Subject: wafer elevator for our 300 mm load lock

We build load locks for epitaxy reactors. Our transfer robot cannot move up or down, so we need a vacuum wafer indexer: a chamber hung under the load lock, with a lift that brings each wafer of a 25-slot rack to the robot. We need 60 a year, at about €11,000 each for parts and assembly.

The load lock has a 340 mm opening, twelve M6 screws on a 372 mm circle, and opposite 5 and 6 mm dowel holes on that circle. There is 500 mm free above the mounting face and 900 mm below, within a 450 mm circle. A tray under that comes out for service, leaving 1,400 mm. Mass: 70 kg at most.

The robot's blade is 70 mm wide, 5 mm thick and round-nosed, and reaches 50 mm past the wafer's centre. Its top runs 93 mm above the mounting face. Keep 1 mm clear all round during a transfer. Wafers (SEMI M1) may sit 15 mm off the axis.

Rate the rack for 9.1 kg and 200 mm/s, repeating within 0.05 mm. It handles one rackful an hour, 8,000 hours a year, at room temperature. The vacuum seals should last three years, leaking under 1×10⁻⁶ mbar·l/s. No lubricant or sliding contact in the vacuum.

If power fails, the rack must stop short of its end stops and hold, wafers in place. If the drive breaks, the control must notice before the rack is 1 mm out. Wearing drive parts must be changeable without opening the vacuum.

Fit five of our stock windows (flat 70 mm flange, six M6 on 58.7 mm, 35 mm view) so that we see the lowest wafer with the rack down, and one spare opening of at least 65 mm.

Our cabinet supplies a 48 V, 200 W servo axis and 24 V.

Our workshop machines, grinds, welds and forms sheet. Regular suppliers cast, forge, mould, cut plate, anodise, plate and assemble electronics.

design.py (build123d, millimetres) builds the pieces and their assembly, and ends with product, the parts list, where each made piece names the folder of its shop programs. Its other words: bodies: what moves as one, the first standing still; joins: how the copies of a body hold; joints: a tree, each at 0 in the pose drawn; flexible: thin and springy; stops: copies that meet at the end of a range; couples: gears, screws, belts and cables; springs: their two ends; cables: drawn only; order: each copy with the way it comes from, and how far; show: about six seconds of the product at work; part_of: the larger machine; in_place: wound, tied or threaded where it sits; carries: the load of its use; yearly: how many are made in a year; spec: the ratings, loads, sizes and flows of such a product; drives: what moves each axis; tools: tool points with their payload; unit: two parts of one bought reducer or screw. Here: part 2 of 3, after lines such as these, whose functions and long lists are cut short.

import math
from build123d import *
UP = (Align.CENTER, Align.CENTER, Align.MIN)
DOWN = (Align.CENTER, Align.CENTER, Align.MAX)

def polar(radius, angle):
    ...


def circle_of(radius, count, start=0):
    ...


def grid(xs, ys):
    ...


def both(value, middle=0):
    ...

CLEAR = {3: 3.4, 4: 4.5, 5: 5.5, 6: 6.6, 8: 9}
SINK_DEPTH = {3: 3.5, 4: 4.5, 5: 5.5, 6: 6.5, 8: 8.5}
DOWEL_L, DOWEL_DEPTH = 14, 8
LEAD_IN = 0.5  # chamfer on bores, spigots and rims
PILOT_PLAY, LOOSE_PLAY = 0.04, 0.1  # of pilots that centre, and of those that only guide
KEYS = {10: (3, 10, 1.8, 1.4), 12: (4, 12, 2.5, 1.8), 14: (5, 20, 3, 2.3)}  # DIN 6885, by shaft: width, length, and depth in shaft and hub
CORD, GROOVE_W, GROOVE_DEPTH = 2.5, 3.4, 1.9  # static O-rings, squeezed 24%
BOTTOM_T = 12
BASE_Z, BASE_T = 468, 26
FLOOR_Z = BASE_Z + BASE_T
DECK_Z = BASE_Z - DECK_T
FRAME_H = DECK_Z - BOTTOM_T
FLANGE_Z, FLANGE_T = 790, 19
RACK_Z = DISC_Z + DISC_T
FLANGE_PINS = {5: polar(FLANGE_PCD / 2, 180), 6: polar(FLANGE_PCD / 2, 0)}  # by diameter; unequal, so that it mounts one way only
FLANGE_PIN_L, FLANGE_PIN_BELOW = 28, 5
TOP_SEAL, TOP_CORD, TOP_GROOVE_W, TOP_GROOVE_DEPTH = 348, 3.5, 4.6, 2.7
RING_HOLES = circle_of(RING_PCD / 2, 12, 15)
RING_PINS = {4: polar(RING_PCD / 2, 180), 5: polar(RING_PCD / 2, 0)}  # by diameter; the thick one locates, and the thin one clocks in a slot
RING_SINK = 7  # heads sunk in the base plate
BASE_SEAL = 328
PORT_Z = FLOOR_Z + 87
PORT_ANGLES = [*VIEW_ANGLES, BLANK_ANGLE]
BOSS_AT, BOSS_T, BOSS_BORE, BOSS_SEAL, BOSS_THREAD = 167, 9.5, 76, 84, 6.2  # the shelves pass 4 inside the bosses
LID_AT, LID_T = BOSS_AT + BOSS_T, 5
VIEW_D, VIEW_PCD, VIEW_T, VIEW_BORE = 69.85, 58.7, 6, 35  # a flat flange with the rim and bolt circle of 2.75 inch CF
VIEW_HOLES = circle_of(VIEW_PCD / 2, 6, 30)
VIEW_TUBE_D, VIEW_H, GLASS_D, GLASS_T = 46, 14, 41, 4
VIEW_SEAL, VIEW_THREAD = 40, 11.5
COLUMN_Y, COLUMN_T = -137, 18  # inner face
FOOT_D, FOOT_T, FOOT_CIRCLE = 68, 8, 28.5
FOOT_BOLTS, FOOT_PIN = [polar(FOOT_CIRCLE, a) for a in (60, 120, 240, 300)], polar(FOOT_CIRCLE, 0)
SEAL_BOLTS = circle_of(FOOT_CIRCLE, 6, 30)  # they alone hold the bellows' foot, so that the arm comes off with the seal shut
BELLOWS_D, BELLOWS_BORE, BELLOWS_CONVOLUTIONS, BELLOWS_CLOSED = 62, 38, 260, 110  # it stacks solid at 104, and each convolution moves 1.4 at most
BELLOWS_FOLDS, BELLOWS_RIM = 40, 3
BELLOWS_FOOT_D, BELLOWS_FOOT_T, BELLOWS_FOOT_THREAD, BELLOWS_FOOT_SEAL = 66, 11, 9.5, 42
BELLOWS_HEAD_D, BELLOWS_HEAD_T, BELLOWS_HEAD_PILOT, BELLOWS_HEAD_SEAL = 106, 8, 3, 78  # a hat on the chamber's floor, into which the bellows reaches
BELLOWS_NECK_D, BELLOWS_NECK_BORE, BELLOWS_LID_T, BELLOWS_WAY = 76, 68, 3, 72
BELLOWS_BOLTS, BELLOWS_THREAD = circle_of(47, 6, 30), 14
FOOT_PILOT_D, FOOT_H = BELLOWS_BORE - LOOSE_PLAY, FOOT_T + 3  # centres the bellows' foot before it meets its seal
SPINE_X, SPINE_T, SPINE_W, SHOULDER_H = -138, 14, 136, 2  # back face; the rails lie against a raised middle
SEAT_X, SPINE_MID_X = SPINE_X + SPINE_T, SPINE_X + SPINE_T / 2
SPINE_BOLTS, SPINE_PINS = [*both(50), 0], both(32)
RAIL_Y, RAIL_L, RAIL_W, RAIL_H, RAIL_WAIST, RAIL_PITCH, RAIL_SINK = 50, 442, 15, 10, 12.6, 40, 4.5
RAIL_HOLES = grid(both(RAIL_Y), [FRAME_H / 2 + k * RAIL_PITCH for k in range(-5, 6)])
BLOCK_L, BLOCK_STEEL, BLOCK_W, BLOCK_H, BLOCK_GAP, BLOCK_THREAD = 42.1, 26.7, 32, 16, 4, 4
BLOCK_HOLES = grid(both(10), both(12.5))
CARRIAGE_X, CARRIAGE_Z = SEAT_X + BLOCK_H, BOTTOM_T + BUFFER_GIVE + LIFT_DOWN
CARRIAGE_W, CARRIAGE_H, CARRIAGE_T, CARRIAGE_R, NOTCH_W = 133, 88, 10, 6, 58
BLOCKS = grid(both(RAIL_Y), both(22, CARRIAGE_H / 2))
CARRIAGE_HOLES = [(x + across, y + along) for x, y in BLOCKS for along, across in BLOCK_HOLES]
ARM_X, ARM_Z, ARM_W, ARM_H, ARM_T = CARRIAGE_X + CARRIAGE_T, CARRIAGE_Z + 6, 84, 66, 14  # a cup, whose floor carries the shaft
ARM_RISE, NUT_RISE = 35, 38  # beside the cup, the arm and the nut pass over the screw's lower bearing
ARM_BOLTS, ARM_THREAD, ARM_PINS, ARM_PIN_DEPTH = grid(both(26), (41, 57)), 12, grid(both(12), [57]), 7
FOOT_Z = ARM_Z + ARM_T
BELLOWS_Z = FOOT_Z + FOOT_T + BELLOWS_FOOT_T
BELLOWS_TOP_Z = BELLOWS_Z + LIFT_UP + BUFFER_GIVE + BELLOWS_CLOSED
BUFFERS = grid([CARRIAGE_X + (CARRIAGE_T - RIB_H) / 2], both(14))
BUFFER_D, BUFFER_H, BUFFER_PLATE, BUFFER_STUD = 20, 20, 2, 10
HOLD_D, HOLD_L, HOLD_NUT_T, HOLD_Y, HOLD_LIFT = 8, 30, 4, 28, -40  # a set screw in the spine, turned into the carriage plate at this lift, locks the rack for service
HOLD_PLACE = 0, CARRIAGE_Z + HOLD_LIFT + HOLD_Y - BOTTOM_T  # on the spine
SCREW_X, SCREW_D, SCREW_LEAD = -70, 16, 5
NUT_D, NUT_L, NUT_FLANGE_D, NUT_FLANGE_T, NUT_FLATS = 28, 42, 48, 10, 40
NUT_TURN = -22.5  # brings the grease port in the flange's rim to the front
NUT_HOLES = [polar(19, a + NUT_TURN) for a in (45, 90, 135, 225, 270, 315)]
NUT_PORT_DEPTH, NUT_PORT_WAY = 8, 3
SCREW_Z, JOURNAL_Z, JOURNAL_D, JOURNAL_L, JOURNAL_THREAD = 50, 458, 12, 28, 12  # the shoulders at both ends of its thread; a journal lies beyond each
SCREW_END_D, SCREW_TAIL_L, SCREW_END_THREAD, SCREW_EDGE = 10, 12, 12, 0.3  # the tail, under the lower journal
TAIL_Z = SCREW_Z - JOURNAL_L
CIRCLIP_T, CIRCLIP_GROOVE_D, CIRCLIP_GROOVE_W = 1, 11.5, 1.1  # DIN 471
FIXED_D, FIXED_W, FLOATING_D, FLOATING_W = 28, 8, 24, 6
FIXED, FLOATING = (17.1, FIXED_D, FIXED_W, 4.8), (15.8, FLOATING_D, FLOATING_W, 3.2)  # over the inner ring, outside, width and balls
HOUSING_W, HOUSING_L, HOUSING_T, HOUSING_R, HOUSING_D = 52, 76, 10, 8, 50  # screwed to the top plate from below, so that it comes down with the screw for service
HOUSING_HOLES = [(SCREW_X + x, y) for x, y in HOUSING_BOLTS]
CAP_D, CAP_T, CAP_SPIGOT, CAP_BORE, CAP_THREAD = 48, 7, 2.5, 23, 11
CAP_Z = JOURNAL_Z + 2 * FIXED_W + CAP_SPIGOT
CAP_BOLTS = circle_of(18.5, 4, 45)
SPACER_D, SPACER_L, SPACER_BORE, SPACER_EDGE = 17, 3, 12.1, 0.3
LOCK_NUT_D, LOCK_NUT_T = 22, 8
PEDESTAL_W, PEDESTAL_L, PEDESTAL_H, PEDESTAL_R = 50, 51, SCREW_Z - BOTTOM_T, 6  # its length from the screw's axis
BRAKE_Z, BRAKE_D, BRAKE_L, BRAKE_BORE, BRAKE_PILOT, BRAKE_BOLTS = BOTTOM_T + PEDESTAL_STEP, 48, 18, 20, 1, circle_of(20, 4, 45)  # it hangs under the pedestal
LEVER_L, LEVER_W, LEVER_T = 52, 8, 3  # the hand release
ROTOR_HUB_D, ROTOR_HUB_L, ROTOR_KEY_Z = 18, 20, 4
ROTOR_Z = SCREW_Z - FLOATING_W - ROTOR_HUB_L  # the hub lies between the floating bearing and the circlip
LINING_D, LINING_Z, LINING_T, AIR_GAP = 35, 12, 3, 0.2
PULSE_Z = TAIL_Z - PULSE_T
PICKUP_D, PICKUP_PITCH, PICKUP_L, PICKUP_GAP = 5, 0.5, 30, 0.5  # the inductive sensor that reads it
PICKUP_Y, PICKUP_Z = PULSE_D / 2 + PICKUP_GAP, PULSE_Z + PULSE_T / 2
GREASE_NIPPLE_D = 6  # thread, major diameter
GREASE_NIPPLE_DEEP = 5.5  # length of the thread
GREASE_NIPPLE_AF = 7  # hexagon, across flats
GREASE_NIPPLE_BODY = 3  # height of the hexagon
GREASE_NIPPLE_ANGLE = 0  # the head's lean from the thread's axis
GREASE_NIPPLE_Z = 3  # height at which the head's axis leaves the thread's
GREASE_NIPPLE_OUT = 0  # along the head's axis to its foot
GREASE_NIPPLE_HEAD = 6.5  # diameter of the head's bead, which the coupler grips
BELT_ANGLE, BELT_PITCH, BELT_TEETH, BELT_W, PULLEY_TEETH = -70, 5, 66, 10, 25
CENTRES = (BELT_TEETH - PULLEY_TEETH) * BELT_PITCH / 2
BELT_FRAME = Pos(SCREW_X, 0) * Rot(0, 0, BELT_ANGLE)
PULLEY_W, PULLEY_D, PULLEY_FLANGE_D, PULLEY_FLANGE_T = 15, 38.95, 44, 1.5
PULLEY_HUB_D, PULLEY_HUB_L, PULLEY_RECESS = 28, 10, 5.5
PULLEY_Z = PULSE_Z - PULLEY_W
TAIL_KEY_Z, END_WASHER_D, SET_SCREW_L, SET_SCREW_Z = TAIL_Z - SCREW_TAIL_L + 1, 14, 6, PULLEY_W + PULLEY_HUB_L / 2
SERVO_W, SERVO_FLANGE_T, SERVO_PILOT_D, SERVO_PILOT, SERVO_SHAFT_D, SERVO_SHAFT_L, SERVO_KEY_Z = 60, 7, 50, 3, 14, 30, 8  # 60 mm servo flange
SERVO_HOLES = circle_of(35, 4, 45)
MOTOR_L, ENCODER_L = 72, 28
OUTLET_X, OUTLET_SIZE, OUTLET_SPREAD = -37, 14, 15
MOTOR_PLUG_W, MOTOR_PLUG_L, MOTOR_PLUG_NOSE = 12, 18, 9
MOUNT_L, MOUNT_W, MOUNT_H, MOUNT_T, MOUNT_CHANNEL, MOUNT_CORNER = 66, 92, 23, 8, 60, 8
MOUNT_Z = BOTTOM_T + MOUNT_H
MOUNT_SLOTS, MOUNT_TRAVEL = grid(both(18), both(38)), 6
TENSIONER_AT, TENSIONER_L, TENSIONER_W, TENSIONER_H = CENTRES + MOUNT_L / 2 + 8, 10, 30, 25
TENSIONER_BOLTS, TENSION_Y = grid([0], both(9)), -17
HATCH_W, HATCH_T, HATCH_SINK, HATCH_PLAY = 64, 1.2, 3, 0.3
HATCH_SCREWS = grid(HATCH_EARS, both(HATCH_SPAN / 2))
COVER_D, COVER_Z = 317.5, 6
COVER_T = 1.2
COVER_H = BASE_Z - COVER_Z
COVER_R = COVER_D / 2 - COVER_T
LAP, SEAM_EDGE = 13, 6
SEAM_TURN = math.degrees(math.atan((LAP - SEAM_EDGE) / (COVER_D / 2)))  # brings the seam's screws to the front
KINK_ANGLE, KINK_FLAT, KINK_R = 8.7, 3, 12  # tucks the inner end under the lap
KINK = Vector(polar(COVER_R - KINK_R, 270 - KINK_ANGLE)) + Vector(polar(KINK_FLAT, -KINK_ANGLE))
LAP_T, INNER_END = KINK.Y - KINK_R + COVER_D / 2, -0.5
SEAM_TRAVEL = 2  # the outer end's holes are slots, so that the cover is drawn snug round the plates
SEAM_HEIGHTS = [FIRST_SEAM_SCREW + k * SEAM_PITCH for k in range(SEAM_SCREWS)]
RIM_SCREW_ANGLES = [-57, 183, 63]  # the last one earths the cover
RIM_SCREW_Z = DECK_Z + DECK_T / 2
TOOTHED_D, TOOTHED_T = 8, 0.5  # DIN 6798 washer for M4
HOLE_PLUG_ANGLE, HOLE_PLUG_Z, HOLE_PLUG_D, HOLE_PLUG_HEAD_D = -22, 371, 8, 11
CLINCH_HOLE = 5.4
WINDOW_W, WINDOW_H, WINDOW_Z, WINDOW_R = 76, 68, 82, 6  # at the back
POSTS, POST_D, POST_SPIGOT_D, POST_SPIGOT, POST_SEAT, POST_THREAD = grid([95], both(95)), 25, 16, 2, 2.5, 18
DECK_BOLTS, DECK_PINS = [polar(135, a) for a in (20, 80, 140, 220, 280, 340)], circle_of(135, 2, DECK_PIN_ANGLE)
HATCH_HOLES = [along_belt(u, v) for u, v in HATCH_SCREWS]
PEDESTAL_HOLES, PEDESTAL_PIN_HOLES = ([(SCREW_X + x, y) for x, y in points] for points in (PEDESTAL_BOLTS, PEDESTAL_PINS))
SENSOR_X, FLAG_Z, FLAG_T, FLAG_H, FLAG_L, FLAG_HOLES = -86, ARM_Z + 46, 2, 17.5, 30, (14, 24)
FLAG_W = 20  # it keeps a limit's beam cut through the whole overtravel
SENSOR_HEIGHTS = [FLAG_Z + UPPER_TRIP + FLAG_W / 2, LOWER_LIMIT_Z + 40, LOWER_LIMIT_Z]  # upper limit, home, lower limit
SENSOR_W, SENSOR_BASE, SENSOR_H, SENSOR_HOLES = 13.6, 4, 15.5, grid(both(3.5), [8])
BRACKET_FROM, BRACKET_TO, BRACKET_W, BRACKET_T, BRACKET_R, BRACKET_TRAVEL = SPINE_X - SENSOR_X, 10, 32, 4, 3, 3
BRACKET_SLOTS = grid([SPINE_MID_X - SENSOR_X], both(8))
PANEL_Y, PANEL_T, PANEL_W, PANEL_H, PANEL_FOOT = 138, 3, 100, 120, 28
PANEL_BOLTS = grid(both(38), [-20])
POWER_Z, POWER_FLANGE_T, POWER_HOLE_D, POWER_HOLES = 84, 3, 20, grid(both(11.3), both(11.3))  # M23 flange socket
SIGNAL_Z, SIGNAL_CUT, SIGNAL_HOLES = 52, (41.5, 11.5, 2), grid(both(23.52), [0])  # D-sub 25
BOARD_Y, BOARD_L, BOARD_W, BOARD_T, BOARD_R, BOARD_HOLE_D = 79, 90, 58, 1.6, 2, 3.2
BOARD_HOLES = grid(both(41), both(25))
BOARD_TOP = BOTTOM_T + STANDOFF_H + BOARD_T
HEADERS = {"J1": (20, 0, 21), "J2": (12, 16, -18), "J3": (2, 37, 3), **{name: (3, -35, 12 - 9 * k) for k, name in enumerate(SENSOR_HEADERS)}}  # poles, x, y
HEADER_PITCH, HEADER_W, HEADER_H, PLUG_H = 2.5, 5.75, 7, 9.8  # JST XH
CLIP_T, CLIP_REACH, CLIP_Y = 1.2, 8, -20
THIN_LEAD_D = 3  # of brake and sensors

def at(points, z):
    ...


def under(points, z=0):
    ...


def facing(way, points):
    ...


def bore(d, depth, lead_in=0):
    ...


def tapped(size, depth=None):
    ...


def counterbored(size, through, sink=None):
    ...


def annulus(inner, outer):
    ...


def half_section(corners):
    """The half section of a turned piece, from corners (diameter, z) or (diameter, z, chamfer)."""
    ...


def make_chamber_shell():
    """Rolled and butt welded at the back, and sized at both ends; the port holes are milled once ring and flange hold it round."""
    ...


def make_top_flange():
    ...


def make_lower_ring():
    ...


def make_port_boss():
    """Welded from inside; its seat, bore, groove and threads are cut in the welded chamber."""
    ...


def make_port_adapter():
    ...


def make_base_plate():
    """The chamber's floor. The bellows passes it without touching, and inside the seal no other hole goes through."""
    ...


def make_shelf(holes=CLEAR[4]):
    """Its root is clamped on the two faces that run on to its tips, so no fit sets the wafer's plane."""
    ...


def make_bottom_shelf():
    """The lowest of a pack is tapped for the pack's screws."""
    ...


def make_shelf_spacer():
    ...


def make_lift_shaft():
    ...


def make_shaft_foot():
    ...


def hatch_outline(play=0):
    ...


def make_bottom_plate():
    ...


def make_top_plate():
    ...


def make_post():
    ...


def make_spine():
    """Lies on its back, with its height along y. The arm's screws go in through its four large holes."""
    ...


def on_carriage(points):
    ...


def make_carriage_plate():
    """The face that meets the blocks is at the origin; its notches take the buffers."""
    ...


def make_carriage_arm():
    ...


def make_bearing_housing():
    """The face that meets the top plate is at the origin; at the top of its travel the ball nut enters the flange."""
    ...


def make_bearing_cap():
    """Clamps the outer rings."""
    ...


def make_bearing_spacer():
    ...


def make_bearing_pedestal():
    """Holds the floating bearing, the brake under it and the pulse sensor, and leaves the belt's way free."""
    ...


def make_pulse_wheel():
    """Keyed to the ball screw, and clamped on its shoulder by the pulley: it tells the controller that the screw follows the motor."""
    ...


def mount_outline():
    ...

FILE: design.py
def make_motor_plate():
    with BuildPart() as plate:
        extrude(mount_outline(), amount=MOUNT_H)
        with at([(0, 0)], MOUNT_T):
            Box(MOUNT_L, MOUNT_CHANNEL, MOUNT_H, align=UP, mode=Mode.SUBTRACT)
        with under([(0, 0)]):
            bore(SERVO_PILOT_D, MOUNT_T, LEAD_IN)
        with under(SERVO_HOLES):
            bore(5, MOUNT_T)
        with BuildSketch():
            with Locations(*MOUNT_SLOTS):
                SlotCenterToCenter(MOUNT_TRAVEL, CLEAR[5])
        extrude(amount=MOUNT_H, mode=Mode.SUBTRACT)
        with facing((1, 0, 0), [(MOUNT_L / 2, TENSION_Y, MOUNT_T / 2)]):
            tapped(4)
    return plate.part


def make_tension_block():
    """Its screw draws the motor plate outward and tightens the belt."""
    with BuildPart() as block:
        Box(TENSIONER_L, TENSIONER_W, TENSIONER_H, align=DOWN)
        with at(TENSIONER_BOLTS, 0):
            bore(CLEAR[4], TENSIONER_H)
        with facing((1, 0, 0), [(TENSIONER_L / 2, 0, MOUNT_T / 2 - MOUNT_H)]):
            bore(CLEAR[4], TENSIONER_L)
    return block.part


# ---- Sheet metal


def on_seam(depth):
    """Places on the seam's screws, facing outward, so far under the cover's outside."""
    return [Rot(0, 0, SEAM_TURN) * forward(SEAM_EDGE - LAP, depth - COVER_D / 2, z - COVER_Z) for z in SEAM_HEIGHTS]


def make_cover():
    """One rolled sheet. The outer end lies flat on the inner end, which carries the press nuts."""
    roll_end = 270 - KINK_ANGLE
    with BuildPart() as cover:
        with BuildSketch(Plane.XY.rotated((0, 0, SEAM_TURN))):
            with BuildLine():
                for out in (0, COVER_T):
                    Line((-LAP, -COVER_R - out), (0, -COVER_R - out))
                    CenterArc((0, 0), COVER_R + out, -90, 360 - KINK_ANGLE)
                    Line(polar(COVER_R + out, roll_end), KINK + Vector(polar(KINK_R + out, roll_end)))
                    CenterArc(KINK, KINK_R + out, roll_end, KINK_ANGLE)
                    Line((KINK.X, KINK.Y - KINK_R - out), (INNER_END, KINK.Y - KINK_R - out))
                Line((-LAP, -COVER_R), (-LAP, -COVER_R - COVER_T))
                Line((INNER_END, KINK.Y - KINK_R), (INNER_END, KINK.Y - KINK_R - COVER_T))
            make_face()
        extrude(amount=COVER_H)
        with BuildSketch(Plane.XZ.offset(-COVER_D / 2 - COVER_T)):
            with Locations((0, WINDOW_Z - COVER_Z)):
                RectangleRounded(WINDOW_W, WINDOW_H, WINDOW_R)
        extrude(amount=WINDOW_W / 4, mode=Mode.SUBTRACT)
        with BuildSketch(*[Plane(place) for place in on_seam(0)]):
            SlotCenterToCenter(SEAM_TRAVEL, CLEAR[4])
        extrude(amount=-COVER_T, mode=Mode.SUBTRACT)
        with Locations(*on_seam(LAP_T - COVER_T)):
            bore(CLINCH_HOLE, COVER_T)
        with Locations(*[radial(a, COVER_D / 2 + COVER_T, RIM_SCREW_Z - COVER_Z) for a in RIM_SCREW_ANGLES]):
            bore(CLEAR[4], 3 * COVER_T)
        with Locations(radial(HOLE_PLUG_ANGLE, COVER_D / 2 + COVER_T, HOLE_PLUG_Z - COVER_Z)):
            bore(HOLE_PLUG_D, 3 * COVER_T)
    return cover.part


def hatch_blank():
    with BuildSketch() as blank:
        add(hatch_outline())
        with Locations(*HATCH_SCREWS):
            Circle(CLEAR[3] / 2, mode=Mode.SUBTRACT)
    return blank.sketch


def make_belt_cover():
    with BuildPart() as hatch:
        extrude(hatch_blank(), amount=HATCH_T)
    return hatch.part


def angle_section(foot, height, t):
    """A sheet bent square on a radius of its thickness: its outer corner at the origin, one leg along x and one along y."""
    with BuildSketch() as section:
        Polygon((0, 0), (foot, 0), (foot, t), (t, t), (t, height), (0, height), align=None)
        fillet(section.vertices().sort_by_distance((t, t, 0))[0], t)
        fillet(section.vertices().sort_by_distance((0, 0, 0))[0], 2 * t)
    return section.sketch


def make_connector_panel():
    with BuildPart() as panel:
        extrude(Plane(origin=(0, 0, 0), x_dir=(0, -1, 0), z_dir=(-1, 0, 0)) * angle_section(PANEL_FOOT, PANEL_H, PANEL_T), amount=PANEL_W / 2, both=True)
        with at(PANEL_BOLTS, PANEL_T):
            bore(CLEAR[4], PANEL_T)
        with BuildSketch(Plane.XZ):
            with Locations((0, POWER_Z)):
                Circle(POWER_HOLE_D / 2)
                with Locations(*POWER_HOLES):
                    Circle(3 / 2)
            with Locations((0, SIGNAL_Z)):
                RectangleRounded(*SIGNAL_CUT)
                with Locations(*SIGNAL_HOLES):
                    Circle(3 / 2)
        extrude(amount=PANEL_T, mode=Mode.SUBTRACT)
    return panel.part


def make_flag():
    with BuildPart() as flag:
        extrude(Plane.XZ * Pos(-FLAG_T / 2, 0) * angle_section(FLAG_L + FLAG_T / 2, FLAG_H, FLAG_T), amount=FLAG_W / 2, both=True)
        with at(grid(FLAG_HOLES, [0]), FLAG_T):
            bore(CLEAR[3], FLAG_T)
    return flag.part


def bracket_outline():
    with BuildSketch() as outline:
        with Locations(((BRACKET_FROM + BRACKET_TO) / 2, 0)):
            RectangleRounded(BRACKET_TO - BRACKET_FROM, BRACKET_W, BRACKET_R)
        with Locations(*BRACKET_SLOTS):
            SlotCenterToCenter(BRACKET_TRAVEL, CLEAR[4], rotation=90, mode=Mode.SUBTRACT)
    return outline.sketch


def make_sensor_bracket():
    with BuildPart() as bracket:
        extrude(bracket_outline(), amount=BRACKET_T)
        with at(SENSOR_HOLES, BRACKET_T):
            bore(3, BRACKET_T)
    return bracket.part


def make_interconnect_board():
    with BuildPart() as board:
        with BuildSketch():
            RectangleRounded(BOARD_L, BOARD_W, BOARD_R)
        extrude(amount=BOARD_T)
        with at(BOARD_HOLES, BOARD_T):
            bore(BOARD_HOLE_D, BOARD_T)
    return board.part


# ---- Standard parts


def hex_socket(across, top, depth):
    with BuildSketch(Plane.XY.offset(top)) as socket:
        RegularPolygon(across / 2, 6, major_radius=False)
    extrude(socket.sketch, amount=-depth, mode=Mode.SUBTRACT)


def make_cap_screw(size, length):
    head, key = {3: (5.5, 2.5), 4: (7, 3), 5: (8.5, 4), 6: (10, 5)}[size]
    with BuildPart() as screw:
        revolve(half_section([(0, -length), (size, -length, 0.1 * size), (size, 0), (head, 0), (head, size, 0.1 * size), (0, size)]), Axis.Z)
        hex_socket(key, size, 0.55 * size)
    return screw.part


def make_button_screw(size, length):
    head, height, key = {3: (5.7, 1.65, 2), 4: (7.6, 2.2, 2.5)}[size]
    with BuildPart() as screw:
        with BuildSketch(Plane.XZ):
            with BuildLine():
                Polyline((0.2 * head, height), (0, height), (0, -length), (0.4 * size, -length), (size / 2, 0.1 * size - length), (size / 2, 0), (head / 2, 0), (head / 2, 0.15 * height))
                RadiusArc((head / 2, 0.15 * height), (0.2 * head, height), -0.6 * head)
            make_face()
        revolve(axis=Axis.Z)
        hex_socket(key, height, 0.6 * height)
    return screw.part


def make_set_screw(size, length):
    with BuildPart() as screw:
        revolve(half_section([(0, -length), (size, -length, 0.12 * size), (size, 0), (0, 0)]), Axis.Z)
        hex_socket(size / 2, 0, 0.4 * length)
    return screw.part


def make_washer_screw(size, length, washer):
    with BuildPart() as screw:
        with at([(0, 0)], 1):
            add(make_cap_screw(size, length))
        Cylinder(washer / 2, 1, align=UP)
    return screw.part


def make_earth_screw(length):
    with BuildPart() as screw:
        with at([(0, 0)], TOOTHED_T):
            add(make_button_screw(4, length))
        Cylinder(TOOTHED_D / 2, TOOTHED_T, align=UP)
    return screw.part


def make_dowel(d, length):
    with BuildPart() as dowel:
        Cylinder(d / 2, length, align=UP)
        chamfer(dowel.edges().filter_by(GeomType.CIRCLE), 0.1 * d)
    return dowel.part


def make_key(width, length):
    with BuildPart() as key:
        Box(width, width, length, align=(Align.MIN, Align.CENTER, Align.MIN))
        chamfer(key.edges().filter_by(Axis.Z), 0.25)
    return key.part


def key_place(shaft, z):
    return Pos(shaft / 2 - KEYS[shaft][2], 0, z)


def key_seat(shaft, z):
    width, length, _, _ = KEYS[shaft]
    with Locations(key_place(shaft, z)):
        Box(width, width, length, align=(Align.MIN, Align.CENTER, Align.MIN), mode=Mode.SUBTRACT)


def keyed_bore(shaft, length):
    width, _, _, depth = KEYS[shaft]
    Cylinder(shaft / 2, length, align=UP, mode=Mode.SUBTRACT)
    Box(shaft / 2 + depth, width, length, align=(Align.MIN, Align.CENTER, Align.MIN), mode=Mode.SUBTRACT)


def make_o_ring(inner, cord=CORD):
    with BuildPart() as ring:
        Torus((inner + cord) / 2, cord / 2)
    return ring.part


def make_press_nut():
    with BuildPart() as nut:
        revolve(half_section([(4, -0.9), (CLINCH_HOLE, -0.9), (CLINCH_HOLE, 0), (7.9, 0), (7.9, 2), (4, 2)]), Axis.Z)
    return nut.part


def make_standoff(length, stud):
    with BuildPart() as standoff:
        with BuildSketch():
            RegularPolygon(5.5 / 2, 6, major_radius=False)
        extrude(amount=length)
        Cylinder(3 / 2, stud, align=DOWN)
        with at([(0, 0)], length):
            bore(3, min(6, length - 1))
    return standoff.part


def make_circlip():
    with BuildPart() as clip:
        with BuildSketch():
            with Locations((0, 0.36)):
                Circle(CIRCLIP_GROOVE_D / 2 + 1.44)
            with Locations(*grid(both(3.35), [-6])):
                RectangleRounded(3.4, 4.6, 0.8)
            with Locations(*grid(both(3.35), [-6.6])):
                Circle(1.7 / 2, mode=Mode.SUBTRACT)
            Circle(CIRCLIP_GROOVE_D / 2, mode=Mode.SUBTRACT)
            Rectangle(3.3, 10, align=(Align.CENTER, Align.MAX), mode=Mode.SUBTRACT)
        extrude(amount=CIRCLIP_T)
    return clip.part


def make_grease_nipple():
    lean = math.radians(GREASE_NIPPLE_ANGLE)
    along = (math.sin(lean), 0, math.cos(lean))
    with BuildPart() as nipple:
        Cylinder(GREASE_NIPPLE_D / 2, GREASE_NIPPLE_DEEP, align=(Align.CENTER, Align.CENTER, Align.MAX))
        chamfer(nipple.edges().group_by(Axis.Z)[0], 0.6)
        with BuildSketch():
            RegularPolygon(GREASE_NIPPLE_AF / 2, 6, major_radius=False, rotation=30)  # a flat faces +x
        extrude(amount=GREASE_NIPPLE_BODY)
        with BuildSketch(Plane(origin=(0, 0, GREASE_NIPPLE_Z), x_dir=(along[2], 0, -along[0]), z_dir=(0, -1, 0))):  # half the head
            f = GREASE_NIPPLE_OUT
            Polygon((0, 0), (3, 0), (3, f), (2.45, f + 1.4), (2.45, f + 2.8), (GREASE_NIPPLE_HEAD / 2, f + 3.8), (GREASE_NIPPLE_HEAD / 2, f + 4.9), (1.6, f + 7.5), (0, f + 7.5), align=None)
        revolve(axis=Axis((0, 0, GREASE_NIPPLE_Z), along))
        with Locations(Plane(origin=(0, 0, GREASE_NIPPLE_Z), x_dir=(along[2], 0, -along[0]), z_dir=along).offset(GREASE_NIPPLE_OUT + 7.5)):
            Cylinder(1, 1, mode=Mode.SUBTRACT)
            with Locations((0, 0, -0.9)):
                Sphere(0.9)  # the ball that closes it
        with Locations((0, 0, -GREASE_NIPPLE_DEEP)):
            Cylinder(1.25, GREASE_NIPPLE_DEEP + GREASE_NIPPLE_Z, align=(Align.CENTER, Align.CENTER, Align.MIN), mode=Mode.SUBTRACT)
    return nipple.part


def make_thin_nut(d=PICKUP_D, across=8, thick=2.5):
    with BuildPart() as nut:
        with BuildSketch():
            RegularPolygon(across / 2, 6, major_radius=False)
            Circle(d / 2, mode=Mode.SUBTRACT)
        extrude(amount=thick)
    return nut.part


def ball_row(outer, width, ball, mode=Mode.ADD):
    with at([(0, 0)], width / 2):
        Torus((JOURNAL_D + outer) / 4, ball / 2, mode=mode)


def make_inner_ring(between, outer, width, ball):
    with BuildPart() as ring:
        extrude(annulus(JOURNAL_D, between), amount=width)
        ball_row(outer, width, ball + 2 * LOOSE_PLAY, Mode.SUBTRACT)
    return ring.part


def make_outer_ring(between, outer, width, ball):
    """With the balls and shields, which stand back from its faces."""
    race, back = outer - ball + 0.3, 0.3
    with BuildPart() as ring:
        revolve(half_section([(between + 0.2, back), (race, back), (race, 0), (outer, 0, back), (outer, width, back), (race, width), (race, width - back), (between + 0.2, width - back)]), Axis.Z)
        ball_row(outer, width, ball)
    return ring.part


def make_lock_nut():
    with BuildPart() as nut:
        revolve(half_section([(JOURNAL_D, 0), (LOCK_NUT_D, 0, 1), (LOCK_NUT_D, LOCK_NUT_T, LEAD_IN), (JOURNAL_D, LOCK_NUT_T)]), Axis.Z)
        with PolarLocations(LOCK_NUT_D / 2, 4):
            Box(4, 3, LOCK_NUT_T, align=UP, mode=Mode.SUBTRACT)
    return nut.part


def make_hole_plug():
    """Four fingers snap in behind the sheet."""
    shank, barb, tip, rim, crown, deep = HOLE_PLUG_D / 2 - 0.05, HOLE_PLUG_D / 2 + 0.28, HOLE_PLUG_D / 2 - 0.55, 0.6, 1, 8
    with BuildPart() as plug:
        with BuildSketch(Plane.XZ):
            with BuildLine():
                Polyline((0, rim + crown), (0, 0), (shank - 1, 0), (shank - 1, -deep), (tip, -deep), (barb, -3.1), (shank, -COVER_T), (shank, 0),
                         (HOLE_PLUG_HEAD_D / 2, 0), (HOLE_PLUG_HEAD_D / 2, rim))
                TangentArc((0, rim + crown), (HOLE_PLUG_HEAD_D / 2, rim), tangent=(1, 0))
            make_face()
        revolve(axis=Axis.Z)
        with at([(0, 0)], -0.8):
            with PolarLocations(HOLE_PLUG_D / 2, 4):
                Box(HOLE_PLUG_D / 2, 1.3, deep, align=DOWN, mode=Mode.SUBTRACT)
    return plug.part


def make_buffer_stud():
    with BuildPart() as stud:
        revolve(half_section([(0, -BUFFER_STUD), (6, -BUFFER_STUD, 0.6), (6, 0), (BUFFER_D, 0), (BUFFER_D, BUFFER_PLATE), (0, BUFFER_PLATE)]), Axis.Z)
    return stud.part


def make_buffer():
    with BuildPart() as buffer:
        revolve(half_section([(0, BUFFER_PLATE), (BUFFER_D, BUFFER_PLATE), (BUFFER_D, BUFFER_H, 1), (0, BUFFER_H)]), Axis.Z)
    return buffer.part


# ---- Bought units


def make_viewport():
    with BuildPart() as body:
        revolve(half_section([(VIEW_BORE, 0), (VIEW_D, 0), (VIEW_D, VIEW_T, LEAD_IN), (VIEW_BORE, VIEW_T)]), Axis.Z)
        with at(VIEW_HOLES, VIEW_T):
            bore(CLEAR[6], VIEW_T)
        with PolarLocations(VIEW_D / 2, 2):
            with at([(0, 0)], VIEW_T):
                Box(14, 1.6, 1, align=DOWN, mode=Mode.SUBTRACT)  # leak test grooves
    return body.part


def make_viewport_sleeve():
    seat = VIEW_H - GLASS_T - 1
    with BuildPart() as sleeve:
        revolve(half_section([(VIEW_BORE, VIEW_T), (VIEW_TUBE_D, VIEW_T), (VIEW_TUBE_D, VIEW_H, LEAD_IN), (GLASS_D, VIEW_H), (GLASS_D, seat), (VIEW_BORE, seat)]), Axis.Z)
    return sleeve.part


def make_viewport_glass():
    with BuildPart() as glass:
        with at([(0, 0)], VIEW_H - 1):
            Cylinder(GLASS_D / 2, GLASS_T, align=DOWN)
    return glass.part


def make_bellows():
    step = (BELLOWS_TOP_Z - BELLOWS_Z) / (2 * BELLOWS_FOLDS)
    inside = [(BELLOWS_D - 2 * BELLOWS_RIM if k % 2 else BELLOWS_BORE, k * step) for k in range(2 * BELLOWS_FOLDS + 1)]
    outside = [(d + 2 * BELLOWS_RIM, z) for d, z in inside]
    with BuildPart() as bellows:
        revolve(half_section([*outside, *reversed(inside)]), Axis.Z)
    return bellows.part


def make_bellows_foot():
    with BuildPart() as flange:
        revolve(half_section([(BELLOWS_BORE, 0, LEAD_IN), (BELLOWS_FOOT_D, 0, LEAD_IN), (BELLOWS_FOOT_D, BELLOWS_FOOT_T, LEAD_IN), (BELLOWS_BORE, BELLOWS_FOOT_T)]), Axis.Z)
        with under(SEAL_BOLTS):
            bore(4, BELLOWS_FOOT_THREAD)
    return flange.part


def make_bellows_head():
    """The face that meets the chamber's floor is at the origin, and the bellows hangs from its lid."""
    pilot, lid = BELLOWS_WAY - LOOSE_PLAY, BELLOWS_TOP_Z - FLOOR_Z
    with BuildPart() as head:
        revolve(half_section([(BELLOWS_NECK_BORE, -BELLOWS_HEAD_PILOT), (pilot, -BELLOWS_HEAD_PILOT, LEAD_IN), (pilot, 0), (BELLOWS_HEAD_D, 0), (BELLOWS_HEAD_D, BELLOWS_HEAD_T, LEAD_IN),
                              (BELLOWS_NECK_D, BELLOWS_HEAD_T), (BELLOWS_NECK_D, lid + BELLOWS_LID_T, LEAD_IN), (BELLOWS_BORE, lid + BELLOWS_LID_T), (BELLOWS_BORE, lid),
                              (BELLOWS_NECK_BORE, lid)]), Axis.Z)
        with at(BELLOWS_BOLTS, BELLOWS_HEAD_T):
            bore(CLEAR[5], BELLOWS_HEAD_T)
    return head.part


def rail_section(play=0):
    w, n, h = RAIL_W / 2 + play, RAIL_WAIST / 2 + play, RAIL_H
    half = [(w, -play), (w, 0.45 * h), (n, 0.58 * h), (n, 0.68 * h), (w, 0.8 * h), (w, 0.95 * h + play), (w - 0.05 * h, h + play)]
    with BuildSketch(Plane.YZ) as section:
        Polygon(*half, *[(-y, z) for y, z in reversed(half)], align=None)
    return section.sketch


def make_rail():
    with BuildPart() as rail:
        extrude(rail_section(), amount=RAIL_L / 2, both=True)
        with at([(y - FRAME_H / 2, 0) for x, y in RAIL_HOLES if x > 0], RAIL_H):
            bore(3.5, RAIL_H)
            bore(6, RAIL_SINK)
    return rail.part


def make_rail_block():
    with BuildPart() as block:
        with at([(0, 0)], BLOCK_GAP):
            Box(BLOCK_STEEL, BLOCK_W, BLOCK_H - BLOCK_GAP, align=UP)
            Box(BLOCK_L, BLOCK_W - 1, BLOCK_H - BLOCK_GAP - 0.6, align=UP)  # end caps
        extrude(rail_section(0.05), amount=BLOCK_L / 2, both=True, mode=Mode.SUBTRACT)
        with at(BLOCK_HOLES, BLOCK_H):
            bore(3, BLOCK_THREAD)
    return block.part


def make_ball_screw():
    """Drawn at its heights in the drive. The brake is keyed to its lower journal, and pulse wheel and pulley to its tail."""
    end, groove, top = TAIL_Z - SCREW_TAIL_L, ROTOR_Z - CIRCLIP_GROOVE_W, JOURNAL_Z + JOURNAL_L
    with BuildPart() as screw:
        revolve(half_section([(0, end), (SCREW_END_D, end, LEAD_IN), (SCREW_END_D, TAIL_Z), (JOURNAL_D, TAIL_Z, SCREW_EDGE), (JOURNAL_D, groove), (CIRCLIP_GROOVE_D, groove),
                              (CIRCLIP_GROOVE_D, ROTOR_Z), (JOURNAL_D, ROTOR_Z), (JOURNAL_D, SCREW_Z), (SCREW_D, SCREW_Z, LEAD_IN), (SCREW_D, JOURNAL_Z, LEAD_IN),
                              (JOURNAL_D, JOURNAL_Z), (JOURNAL_D, top, LEAD_IN), (0, top)]), Axis.Z)
        key_seat(SCREW_END_D, TAIL_KEY_Z)
        key_seat(JOURNAL_D, ROTOR_Z + ROTOR_KEY_Z)
        with under([(0, 0)], end):
            tapped(4, SCREW_END_THREAD)
    return screw.part


def make_screw_brake():
    """Magnet, springs, armature, friction flange and the release lever, which springs back, as one case"""
    pilot, room, low = FLOATING_D - LOOSE_PLAY, LINING_D + 1, ROTOR_Z + LINING_Z - AIR_GAP - BRAKE_Z
    high = low + LINING_T + 2 * AIR_GAP
    with BuildPart() as brake:
        revolve(half_section([(BRAKE_BORE, -BRAKE_L), (BRAKE_D, -BRAKE_L, LEAD_IN), (BRAKE_D, 0), (pilot, 0), (pilot, BRAKE_PILOT, 0.3), (BRAKE_BORE, BRAKE_PILOT),
                              (BRAKE_BORE, high), (room, high), (room, low), (BRAKE_BORE, low)]), Axis.Z)
        with BuildSketch(Plane.XY.offset(low)):
            with Locations(((LEVER_L + BRAKE_D / 2 - LEVER_W / 2) / 2, 0)):
                SlotOverall(LEVER_L - BRAKE_D / 2 + LEVER_W / 2, LEVER_W)
        extrude(amount=-LEVER_T)
        with under(BRAKE_BOLTS, -BRAKE_L):
            counterbored(3, BRAKE_L)
    return brake.part


def make_brake_rotor():
    with BuildPart() as rotor:
        Cylinder(ROTOR_HUB_D / 2, ROTOR_HUB_L, align=UP)
        with at([(0, 0)], LINING_Z):
            Cylinder(LINING_D / 2, LINING_T, align=UP)
        keyed_bore(JOURNAL_D, ROTOR_HUB_L)
    return rotor.part


def make_ball_nut():
    with BuildPart() as nut:
        Cylinder(NUT_FLANGE_D / 2, NUT_FLANGE_T, align=UP)
        Box(NUT_FLATS, NUT_FLANGE_D, NUT_FLANGE_T, rotation=(0, 0, NUT_TURN), align=UP, mode=Mode.INTERSECT)
        Cylinder(NUT_D / 2, NUT_L, align=UP)
        chamfer(nut.edges().sort_by(Axis.Z)[-1], 0.8)
        with under(NUT_HOLES):
            bore(CLEAR[5], NUT_FLANGE_T)
        with under([(0, 0)]):
            bore(SCREW_D + 0.4, NUT_L)
        with facing((0, -1, 0), [(0, -NUT_FLANGE_D / 2, NUT_FLANGE_T / 2)]):
            bore(GREASE_NIPPLE_D, NUT_PORT_DEPTH)
            bore(NUT_PORT_WAY, NUT_FLANGE_D / 2)
    return nut.part


def toothed_wheel():
    """With its lower flange."""
    with BuildPart() as wheel:
        with BuildSketch():
            Circle(PULLEY_D / 2)
            with PolarLocations(PULLEY_D / 2, PULLEY_TEETH, 90 - 180 / PULLEY_TEETH):
                Polygon((0.3, 1.7), (-1.95, 0.9), (-1.95, -0.9), (0.3, -1.7), align=None, mode=Mode.SUBTRACT)
        extrude(amount=PULLEY_W)
        Cylinder(PULLEY_FLANGE_D / 2, PULLEY_FLANGE_T, align=UP)
    return wheel.part


def make_screw_pulley():
    """Has no upper flange, so that it slides up into the belt."""
    with BuildPart() as pulley:
        add(toothed_wheel())
        keyed_bore(SCREW_END_D, PULLEY_W)
        with under([(0, 0)]):
            bore(END_WASHER_D + 1, PULLEY_RECESS)
    return pulley.part


def make_motor_pulley():
    with BuildPart() as pulley:
        add(toothed_wheel())
        with at([(0, 0)], PULLEY_W):
            Cylinder(PULLEY_FLANGE_D / 2, PULLEY_FLANGE_T, align=DOWN)
            Cylinder(PULLEY_HUB_D / 2, PULLEY_HUB_L, align=UP)
        keyed_bore(SERVO_SHAFT_D, PULLEY_W + PULLEY_HUB_L)
        with facing((0, 1, 0), [(0, PULLEY_HUB_D / 2, SET_SCREW_Z)]):
            bore(4, PULLEY_HUB_D / 2)
    return pulley.part


def make_belt():
    r = PULLEY_TEETH * BELT_PITCH / (2 * math.pi)

    def spot(s, out):
        """The point that lies s along the pitch line, clockwise from the top of the first pulley."""
        half = BELT_TEETH * BELT_PITCH / 2
        if s >= half:
            x, y = spot(s - half, out)
            return CENTRES - x, -y
        x, y = polar(r + out, 90 - math.degrees(max(s - CENTRES, 0) / r))
        return min(s, CENTRES) + x, y

    land = PULLEY_D / 2 - r
    tooth = [(-1.325, land), (-0.888, land - 1.2), (0.888, land - 1.2), (1.325, land)]
    with BuildPart() as belt:
        with BuildSketch():
            with Locations((CENTRES / 2, 0)):
                SlotCenterToCenter(CENTRES, 2 * r + 1)
            Polygon(*reversed([spot((k + 0.5) * BELT_PITCH + u, out) for k in range(BELT_TEETH) for u, out in tooth]), align=None, mode=Mode.SUBTRACT)
        extrude(amount=BELT_W / 2, both=True)
    return belt.part


def servo_case(top, length, outlet_y):
    """A length of the servo's case, with the block where its lead leaves toward the rear."""
    with BuildPart() as case:
        with BuildSketch(Plane.XY.offset(top)):
            RectangleRounded(SERVO_W, SERVO_W, 4)
            with Locations(*SERVO_HOLES):
                RectangleRounded(13, 13, 4.5, mode=Mode.SUBTRACT)
        extrude(amount=-length)
        with at([(OUTLET_X, outlet_y)], top - length):
            Box(OUTLET_SIZE, OUTLET_SIZE, OUTLET_SIZE, align=UP)
    return case.part

def make_servo_motor():
    with BuildPart() as motor:
        with BuildSketch():
            RectangleRounded(SERVO_W, SERVO_W, 4)
        extrude(amount=-SERVO_FLANGE_T)
        add(servo_case(-SERVO_FLANGE_T, MOTOR_L - SERVO_FLANGE_T, OUTLET_SPREAD))
        Cylinder(SERVO_PILOT_D / 2, SERVO_PILOT, align=UP)
        with at(SERVO_HOLES, 0):
            bore(CLEAR[5], SERVO_FLANGE_T)
        with at([(0, 0)], SERVO_PILOT):
            bore(SERVO_SHAFT_D + 0.1, MOTOR_L - SERVO_FLANGE_T)
        with at([(OUTLET_X, OUTLET_SPREAD)], -MOTOR_L):
            add(plug_nose(), mode=Mode.SUBTRACT)
    return motor.part


def plug_nose():
    """Square, with one corner cut as its key."""
    with BuildSketch() as section:
        Rectangle(MOTOR_PLUG_NOSE, MOTOR_PLUG_NOSE)
        chamfer(section.vertices().sort_by_distance((MOTOR_PLUG_W, MOTOR_PLUG_W, 0))[0], 2)
    return extrude(section.sketch, amount=MOTOR_PLUG_NOSE, mode=Mode.PRIVATE)


def make_motor_plug():
    with BuildPart() as plug:
        Box(MOTOR_PLUG_W, MOTOR_PLUG_W, MOTOR_PLUG_L, align=DOWN)
        add(plug_nose())
    return plug.part


def make_servo_encoder():
    return servo_case(-MOTOR_L, ENCODER_L, -OUTLET_SPREAD)


def make_servo_shaft():
    inside = SERVO_PILOT + SERVO_FLANGE_T - MOTOR_L
    with BuildPart() as shaft:
        revolve(half_section([(0, inside), (SERVO_SHAFT_D, inside), (SERVO_SHAFT_D, SERVO_SHAFT_L, LEAD_IN), (0, SERVO_SHAFT_L)]), Axis.Z)
        key_seat(SERVO_SHAFT_D, SERVO_KEY_Z)
    return shaft.part


def make_sensor():
    with BuildPart() as sensor:
        with at([(0, 2)], 0):
            Box(SENSOR_W, 20, SENSOR_BASE, align=UP)
        Box(SENSOR_W, 7, SENSOR_H, align=UP)
        with at([(0, 0)], SENSOR_H):
            Box(5, 7, 9, align=DOWN, mode=Mode.SUBTRACT)
        with at(SENSOR_HOLES, SENSOR_BASE):
            bore(CLEAR[3], SENSOR_BASE)
    return sensor.part


def make_pulse_sensor():
    """Its sensing face is at the origin."""
    with BuildPart() as sensor:
        revolve(half_section([(0, 0), (PICKUP_D, 0, 0.3), (PICKUP_D, PICKUP_L, 0.3), (0, PICKUP_L)]), Axis.Z)
    return sensor.part


def make_power_socket():
    with BuildPart() as socket:
        with BuildSketch():
            RectangleRounded(28, 28, 3)
        extrude(amount=POWER_FLANGE_T)
        Cylinder(21 / 2, 16, align=UP)
        with at([(0, 0)], 8):
            Cylinder(23 / 2, 6, align=UP)  # thread for the plug's ring
        Cylinder(POWER_HOLE_D / 2 - 0.2, 14, align=DOWN)
        with at([(0, 0)], 16):
            bore(18.5, 11)
        with at([(0, 9.5)], 5):
            Box(2, 2.4, 11, align=UP)  # key
        with at(circle_of(5, 4, 45), 5):
            Cylinder(1, 8, align=UP)
        with at(POWER_HOLES, POWER_FLANGE_T):
            bore(CLEAR[3], POWER_FLANGE_T)
    return socket.part


def make_signal_socket():
    with BuildPart() as socket:
        with BuildSketch():
            RectangleRounded(53, 12.5, 1.5)
        extrude(amount=1)
        with BuildSketch() as shell:
            Trapezoid(39.2, 8, 80)
            fillet(shell.vertices(), 2.4)
        extrude(amount=7)
        with BuildSketch():
            RectangleRounded(SIGNAL_CUT[0] - 0.6, SIGNAL_CUT[1] - 0.6, SIGNAL_CUT[2])
        extrude(amount=-10)
        with at([(2.77 * (k - 6), -1.42) for k in range(13)] + [(2.77 * (k - 5.5), 1.42) for k in range(12)], 7):
            bore(1.1, 4)
        with at(SIGNAL_HOLES, 1):
            bore(3.1, 1)
    return socket.part


def header_length(poles):
    return (poles - 1) * HEADER_PITCH + 4.9


def make_header(poles):
    with BuildPart() as header:
        Box(header_length(poles), HEADER_W, HEADER_H, align=UP)
        with at([(0, 0)], 2):
            Box(header_length(poles) - 1.6, HEADER_W - 1.6, HEADER_H, align=UP, mode=Mode.SUBTRACT)
        with at([(0, HEADER_W / 2)], 3):
            Box(1.5, 2, HEADER_H, align=UP, mode=Mode.SUBTRACT)  # keyway
    return header.part


def make_plug(poles):
    with BuildPart() as plug:
        with at([(0, 0)], 2):
            Box(header_length(poles) - 1.6, HEADER_W - 1.6, PLUG_H - 2, align=UP)
        with at([(0, HEADER_W / 2 - 0.6)], 3.5):
            Box(1.3, 1.2, PLUG_H - 3.5, align=UP)  # key
    return plug.part


def make_clip(d):
    r, bend = (d + CLIP_T) / 2, 1 + CLIP_T / 2
    middle, leg, hole = r + CLIP_T / 2, 1.5 * CLIP_T + 0.2, d / 2 + CLIP_REACH
    fall = math.degrees(math.asin((middle - leg - bend) / (r + bend)))
    knee, end = polar(r + bend, fall)[0], hole + 5
    with BuildPart() as clip:
        with BuildLine(Plane.XZ) as path:
            Line((end, CLIP_T / 2), (0, CLIP_T / 2))
            CenterArc((0, middle), r, -90, -270 - fall)
            CenterArc((knee, leg + bend), bend, 180 - fall, 90 + fall)
            Line((knee, leg), (end, leg))
        with BuildSketch(Plane(origin=(end, 0, CLIP_T / 2), x_dir=(0, 1, 0), z_dir=(-1, 0, 0))):
            Rectangle(10, CLIP_T)
        sweep(path=path.line)
        with at([(hole, 0)], 3 * CLIP_T):
            bore(4.4, 3 * CLIP_T)
    return clip.part


def make_earth_lug():
    with BuildPart() as lug:
        with BuildSketch():
            Circle(8.5 / 2)
            Rectangle(8, 3.4, align=(Align.MIN, Align.CENTER))
            Circle(4.3 / 2, mode=Mode.SUBTRACT)
        extrude(amount=0.8)
        with BuildSketch(Plane.YZ.offset(7.8)):
            with Locations((0, 2)):
                Circle(4.9 / 2)
        extrude(amount=10.5)
    return lug.part


# ---- Places

FLIP = Rot(180, 0, 0)


def port(angle, radius):
    return Plane(origin=(*polar(radius, angle), PORT_Z), x_dir=(*polar(1, angle + 90), 0), z_dir=(*polar(1, angle), 0)).location


def upright(x, z):
    """Faces +x, with its own y upward."""
    return Plane(origin=(x, 0, z), x_dir=(0, 1, 0), z_dir=(1, 0, 0)).location


def on_rail(y, z):
    return Plane(origin=(SEAT_X, y, z), x_dir=(0, 0, 1), z_dir=(1, 0, 0)).location


def rearward(x, y, z):
    return Plane(origin=(x, y, z), x_dir=(1, 0, 0), z_dir=(0, 1, 0)).location


def forward(x, y, z):
    return Plane(origin=(x, y, z), x_dir=(1, 0, 0), z_dir=(0, -1, 0)).location


def spread(place, points, z, piece, turn=Pos()):
    return [place * Pos(x, y, z) * turn * piece for x, y in points]


def radial(angle, radius, z):
    return Plane(origin=(*polar(radius, angle), z), z_dir=(*polar(1, angle), 0)).location


def on_edge(d, z):
    """A clip for a lead of diameter d on the spine's edge."""
    return rearward(SPINE_MID_X + d / 2 + CLIP_REACH, SPINE_W / 2, z) * Rot(0, 0, 180)


WORLD = Pos()
SPINE_AT, CARRIAGE_AT = upright(SPINE_X, BOTTOM_T), upright(CARRIAGE_X, CARRIAGE_Z)
SCREW_AT = Pos(SCREW_X, 0)
SERVO_AT = BELT_FRAME * Pos(CENTRES, 0, MOUNT_Z) * FLIP  # shaft down
TENSIONER_PLACE = BELT_FRAME * Pos(0, 0, BOTTOM_T) * FLIP * Pos(TENSIONER_AT, TENSION_Y)
COLUMN_AT = forward(0, COLUMN_Y, RACK_Z)
SPINDLE_AT = BELT_FRAME * Rot(0, 0, 180)  # the ball screw and what is keyed to it
BRAKE_AT = BELT_FRAME * Pos(0, 0, BRAKE_Z)  # its lever points along the belt
MOTOR_PULLEY_AT = BELT_FRAME * Pos(CENTRES, 0, PULLEY_Z)
BRACKETS_AT = [forward(SENSOR_X, SPINE_W / 2 + BRACKET_T, z) for z in SENSOR_HEIGHTS]
FLAG_AT = rearward(SENSOR_X, ARM_W / 2, FLAG_Z)
POWER_AT, SIGNAL_AT = rearward(0, PANEL_Y, BOTTOM_T + POWER_Z), rearward(0, PANEL_Y, BOTTOM_T + SIGNAL_Z)
HEADERS_AT = {name: Pos(x, BOARD_Y + y, BOARD_TOP) for name, (_, x, y) in HEADERS.items()}
CLIP_LEGS = 2 * CLIP_T + 0.2
BUFFERS_AT = [*[Pos(x, y, BOTTOM_T) for x, y in BUFFERS], *[Pos(x, y, DECK_Z) * FLIP for x, y in BUFFERS]]

if __name__ == "__main__":
    m3x6, m3x8, m3x10, m3x12, m3x20 = (make_cap_screw(3, n) for n in (6, 8, 10, 12, 20))
    m4x10, m4x12, m4x16, m4x20, m4x25, m4x35, m4x60 = (make_cap_screw(4, n) for n in (10, 12, 16, 20, 25, 35, 60))
    m5x14, m5x16, m5x20, m5x25 = (make_cap_screw(5, n) for n in (14, 16, 20, 25))
    m6x16, m6x20, m6x25 = (make_cap_screw(6, n) for n in (16, 20, 25))
    button_m3, button_m4, long_button_m4 = make_button_screw(3, 6), make_button_screw(4, 6), make_button_screw(4, 8)
    pin4, pin5, earth_screw = make_dowel(4, DOWEL_L), make_dowel(5, DOWEL_L), make_earth_screw(8)
    boss, adapter, port_seal, view_seal = make_port_boss(), make_port_adapter(), make_o_ring(BOSS_SEAL), make_o_ring(VIEW_SEAL)
    viewport, sleeve, glass = make_viewport(), make_viewport_sleeve(), make_viewport_glass()
    shelf, bottom_shelf, shelf_spacer = make_shelf(), make_bottom_shelf(), make_shelf_spacer()
    post, rail, block, bracket, sensor = make_post(), make_rail(), make_rail_block(), make_sensor_bracket(), make_sensor()
    fixed_inner, fixed_outer = make_inner_ring(*FIXED), make_outer_ring(*FIXED)
    stud, buffer, press_nut, sensor_clip = make_buffer_stud(), make_buffer(), make_press_nut(), make_clip(THIN_LEAD_D)
    sensor_header, sensor_plug = make_header(3), make_plug(3)
    sunk_seal = GROOVE_DEPTH / 2
    spine_bolts = grid([SPINE_MID_X], SPINE_BOLTS)
    assembly = Compound(children=[
        make_bottom_plate(),  # Bottom plate-1
        SPINE_AT * make_spine(),  # Spine-1
        SPINE_AT * Pos(*HOLD_PLACE, SPINE_T + SHOULDER_H - HOLD_L) * FLIP * make_set_screw(HOLD_D, HOLD_L),  # Rack lock screw-1
        SPINE_AT * Pos(*HOLD_PLACE, -HOLD_NUT_T) * make_thin_nut(HOLD_D, 13, HOLD_NUT_T),  # Rack lock nut-1
        *spread(WORLD, POSTS, BOTTOM_T, post),  # Post
        Pos(0, 0, DECK_Z) * make_top_plate(),  # Top plate-1
        *spread(WORLD, [*spine_bolts, *POSTS], SINK_DEPTH[6], m6x20, FLIP),  # Lower frame screw
        *spread(WORLD, [*spine_bolts, *POSTS], BASE_Z - SINK_DEPTH[6], m6x20),  # Upper frame screw
        *[Pos(SPINE_MID_X, y, z - DOWEL_L / 2) * pin5 for z in (BOTTOM_T, DECK_Z) for y in SPINE_PINS],  # Spine dowel
        *[on_rail(y, BOTTOM_T + FRAME_H / 2) * rail for y in both(RAIL_Y)],  # Rail
        *spread(SPINE_AT, RAIL_HOLES, SPINE_T + RAIL_H - RAIL_SINK, m3x12),  # Rail screw
        *[on_rail(y, CARRIAGE_Z + z) * block for y, z in BLOCKS],  # Rail block
        CARRIAGE_AT * make_carriage_plate(),  # Carriage plate-1
        *spread(CARRIAGE_AT, CARRIAGE_HOLES, CARRIAGE_T - SINK_DEPTH[3], m3x10),  # Block screw
        Pos(0, 0, ARM_Z) * make_carriage_arm(),  # Carriage arm-1
        *spread(CARRIAGE_AT, on_carriage(ARM_BOLTS), 0, m6x20, FLIP),  # Arm screw
        *spread(CARRIAGE_AT, on_carriage(ARM_PINS), CARRIAGE_T + ARM_PIN_DEPTH - 0.5, pin5, FLIP),  # Arm dowel
        SPINDLE_AT * make_ball_screw(),  # Ball screw-1
        Pos(SCREW_X, 0, ARM_Z + NUT_RISE) * make_ball_nut(),  # Ball nut-1
        *spread(SCREW_AT, NUT_HOLES, ARM_Z + NUT_RISE, m5x20, FLIP),  # Nut screw
        forward(SCREW_X, -NUT_FLANGE_D / 2, ARM_Z + NUT_RISE + NUT_FLANGE_T / 2) * make_grease_nipple(),  # Grease nipple-1
        Pos(SCREW_X, 0, DECK_Z) * make_bearing_housing(),  # Bearing housing-1
        *spread(WORLD, HOUSING_HOLES, DECK_Z - HOUSING_T + SINK_DEPTH[5], m5x16, FLIP),  # Housing screw
        *[Pos(SCREW_X, 0, JOURNAL_Z + k * FIXED_W) * fixed_inner for k in range(2)],  # Fixed bearing inner ring
        *[Pos(SCREW_X, 0, JOURNAL_Z + k * FIXED_W) * fixed_outer for k in range(2)],  # Fixed bearing outer ring
        Pos(SCREW_X, 0, CAP_Z) * make_bearing_cap(),  # Bearing cap-1
        *spread(SCREW_AT, CAP_BOLTS, CAP_Z + CAP_T - SINK_DEPTH[4], m4x12),  # Bearing cap screw
        Pos(SCREW_X, 0, JOURNAL_Z + 2 * FIXED_W) * make_bearing_spacer(),  # Bearing spacer-1
        Pos(SCREW_X, 0, JOURNAL_Z + 2 * FIXED_W + SPACER_L) * make_lock_nut(),  # Lock nut-1
        SPINDLE_AT * key_place(JOURNAL_D, ROTOR_Z + ROTOR_KEY_Z) * make_key(*KEYS[JOURNAL_D][:2]),  # Brake key-1
        SPINDLE_AT * key_place(SCREW_END_D, TAIL_KEY_Z) * make_key(*KEYS[SCREW_END_D][:2]),  # Screw key-1
        BRAKE_AT * make_screw_brake(),  # Screw brake-1
        SPINDLE_AT * Pos(0, 0, ROTOR_Z) * make_brake_rotor(),  # Brake rotor-1
        *spread(BRAKE_AT, BRAKE_BOLTS, SINK_DEPTH[3] - BRAKE_L, m3x20, FLIP),  # Brake screw
        Pos(SCREW_X, 0, ROTOR_Z - CIRCLIP_T) * make_circlip(),  # Circlip-1
        SPINDLE_AT * Pos(0, 0, PULSE_Z) * make_pulse_wheel(),  # Pulse wheel-1
        rearward(SCREW_X, PICKUP_Y, PICKUP_Z) * make_pulse_sensor(),  # Pulse sensor-1
        rearward(SCREW_X, PEDESTAL_L, PICKUP_Z) * make_thin_nut(),  # Pulse sensor nut-1
        Pos(SCREW_X, 0, BOTTOM_T) * make_bearing_pedestal(),  # Bearing pedestal-1
        *spread(WORLD, PEDESTAL_HOLES, SINK_DEPTH[5], m5x16, FLIP),  # Pedestal screw
        *spread(WORLD, PEDESTAL_PIN_HOLES, BOTTOM_T - DOWEL_L / 2, pin4),  # Pedestal dowel
        Pos(SCREW_X, 0, SCREW_Z - FLOATING_W) * make_inner_ring(*FLOATING),  # Floating bearing inner ring-1
        Pos(SCREW_X, 0, SCREW_Z - FLOATING_W) * make_outer_ring(*FLOATING),  # Floating bearing outer ring-1
        *[place * stud for place in BUFFERS_AT],  # Buffer stud
        *[place * buffer for place in BUFFERS_AT],  # Buffer
        SPINDLE_AT * Pos(0, 0, PULLEY_Z) * make_screw_pulley(),  # Screw pulley-1
        SPINDLE_AT * Pos(0, 0, PULLEY_Z + PULLEY_RECESS) * FLIP * make_washer_screw(4, 10, END_WASHER_D),  # Pulley end screw-1
        MOTOR_PULLEY_AT * make_motor_pulley(),  # Motor pulley-1
        MOTOR_PULLEY_AT * radial(90, SERVO_SHAFT_D / 2 + SET_SCREW_L, SET_SCREW_Z) * make_set_screw(4, SET_SCREW_L),  # Pulley set screw-1
        SERVO_AT * key_place(SERVO_SHAFT_D, SERVO_KEY_Z) * make_key(*KEYS[SERVO_SHAFT_D][:2]),  # Motor key-1
        BELT_FRAME * Pos(0, 0, PULLEY_Z + PULLEY_W / 2) * make_belt(),  # Belt-1
        BELT_FRAME * Pos(0, 0, HATCH_SINK - HATCH_T) * make_belt_cover(),  # Belt cover-1
        *spread(WORLD, HATCH_HOLES, HATCH_SINK - HATCH_T, button_m3, FLIP),  # Belt cover screw
        SERVO_AT * make_servo_motor(),  # Servo motor-1
        SERVO_AT * make_servo_encoder(),  # Servo encoder-1
        SERVO_AT * make_servo_shaft(),  # Servo shaft-1
        SERVO_AT * Pos(OUTLET_X, OUTLET_SPREAD, -MOTOR_L) * make_motor_plug(),  # Motor plug-1
        *spread(SERVO_AT, SERVO_HOLES, -SERVO_FLANGE_T, m5x14, FLIP),  # Servo screw
        SERVO_AT * make_motor_plate(),  # Motor plate-1
        *spread(SERVO_AT, MOUNT_SLOTS, 0, make_washer_screw(5, 35, 10), FLIP),  # Motor plate screw
        TENSIONER_PLACE * make_tension_block(),  # Tension block-1
        *spread(TENSIONER_PLACE, TENSIONER_BOLTS, -TENSIONER_H, m4x35, FLIP),  # Tension block screw
        TENSIONER_PLACE * radial(0, TENSIONER_L / 2, MOUNT_T / 2 - MOUNT_H) * m4x20,  # Tension screw-1
        Pos(0, 0, FOOT_Z) * make_shaft_foot(),  # Shaft foot-1
        Pos(0, 0, FOOT_Z + FOOT_H) * make_lift_shaft(),  # Lift shaft-1
        Pos(*FOOT_PIN, FOOT_Z - DOWEL_L / 2) * pin4,  # Foot dowel-1
        *spread(WORLD, FOOT_BOLTS, ARM_Z, m5x20, FLIP),  # Foot screw
        *spread(WORLD, SEAL_BOLTS, FOOT_Z, m4x16, FLIP),  # Seal screw
        Pos(0, 0, FOOT_Z + FOOT_T - sunk_seal) * make_o_ring(BELLOWS_FOOT_SEAL),  # Bellows foot seal-1
        Pos(0, 0, FOOT_Z + FOOT_T) * make_bellows_foot(),  # Bellows foot-1
        Pos(0, 0, BELLOWS_Z) * make_bellows(),  # Bellows-1
        Pos(0, 0, FLOOR_Z) * make_bellows_head(),  # Bellows head-1
        Pos(0, 0, FLOOR_Z - sunk_seal) * make_o_ring(BELLOWS_HEAD_SEAL),  # Bellows head seal-1
        *spread(WORLD, BELLOWS_BOLTS, FLOOR_Z + BELLOWS_HEAD_T, m5x20),  # Bellows screw
        Pos(0, 0, BASE_Z) * make_base_plate(),  # Base plate-1
        *spread(WORLD, DECK_BOLTS, DECK_Z, m6x25, FLIP),  # Base screw
        *spread(WORLD, DECK_PINS, BASE_Z - DOWEL_L / 2, pin5),  # Base dowel
        Pos(0, 0, FLOOR_Z - sunk_seal) * make_o_ring(BASE_SEAL),  # Base seal-1
        Pos(0, 0, FLOOR_Z) * make_chamber_shell(),  # Chamber shell-1
        Pos(0, 0, FLOOR_Z) * make_lower_ring(),  # Lower ring-1
        *spread(WORLD, RING_HOLES, BASE_Z + RING_SINK, m5x25, FLIP),  # Chamber screw
        Pos(*RING_PINS[4], FLOOR_Z - DOWEL_L / 2) * pin4,  # Chamber dowel-1
        Pos(*RING_PINS[5], FLOOR_Z - DOWEL_L / 2) * pin5,  # Thick chamber dowel-1
        Pos(0, 0, FLANGE_Z) * make_top_flange(),  # Top flange-1
        Pos(*FLANGE_PINS[5], FLANGE_Z - FLANGE_PIN_BELOW) * make_dowel(5, FLANGE_PIN_L),  # Flange dowel-1
        Pos(*FLANGE_PINS[6], FLANGE_Z - FLANGE_PIN_BELOW) * make_dowel(6, FLANGE_PIN_L),  # Thick flange dowel-1
        Pos(0, 0, FLANGE_Z + FLANGE_T - TOP_GROOVE_DEPTH + TOP_CORD / 2) * make_o_ring(TOP_SEAL, TOP_CORD),  # Top seal-1
        *[port(a, BOSS_AT) * boss for a in PORT_ANGLES],  # Port boss
        *[port(a, LID_AT - sunk_seal) * port_seal for a in PORT_ANGLES],  # Port seal
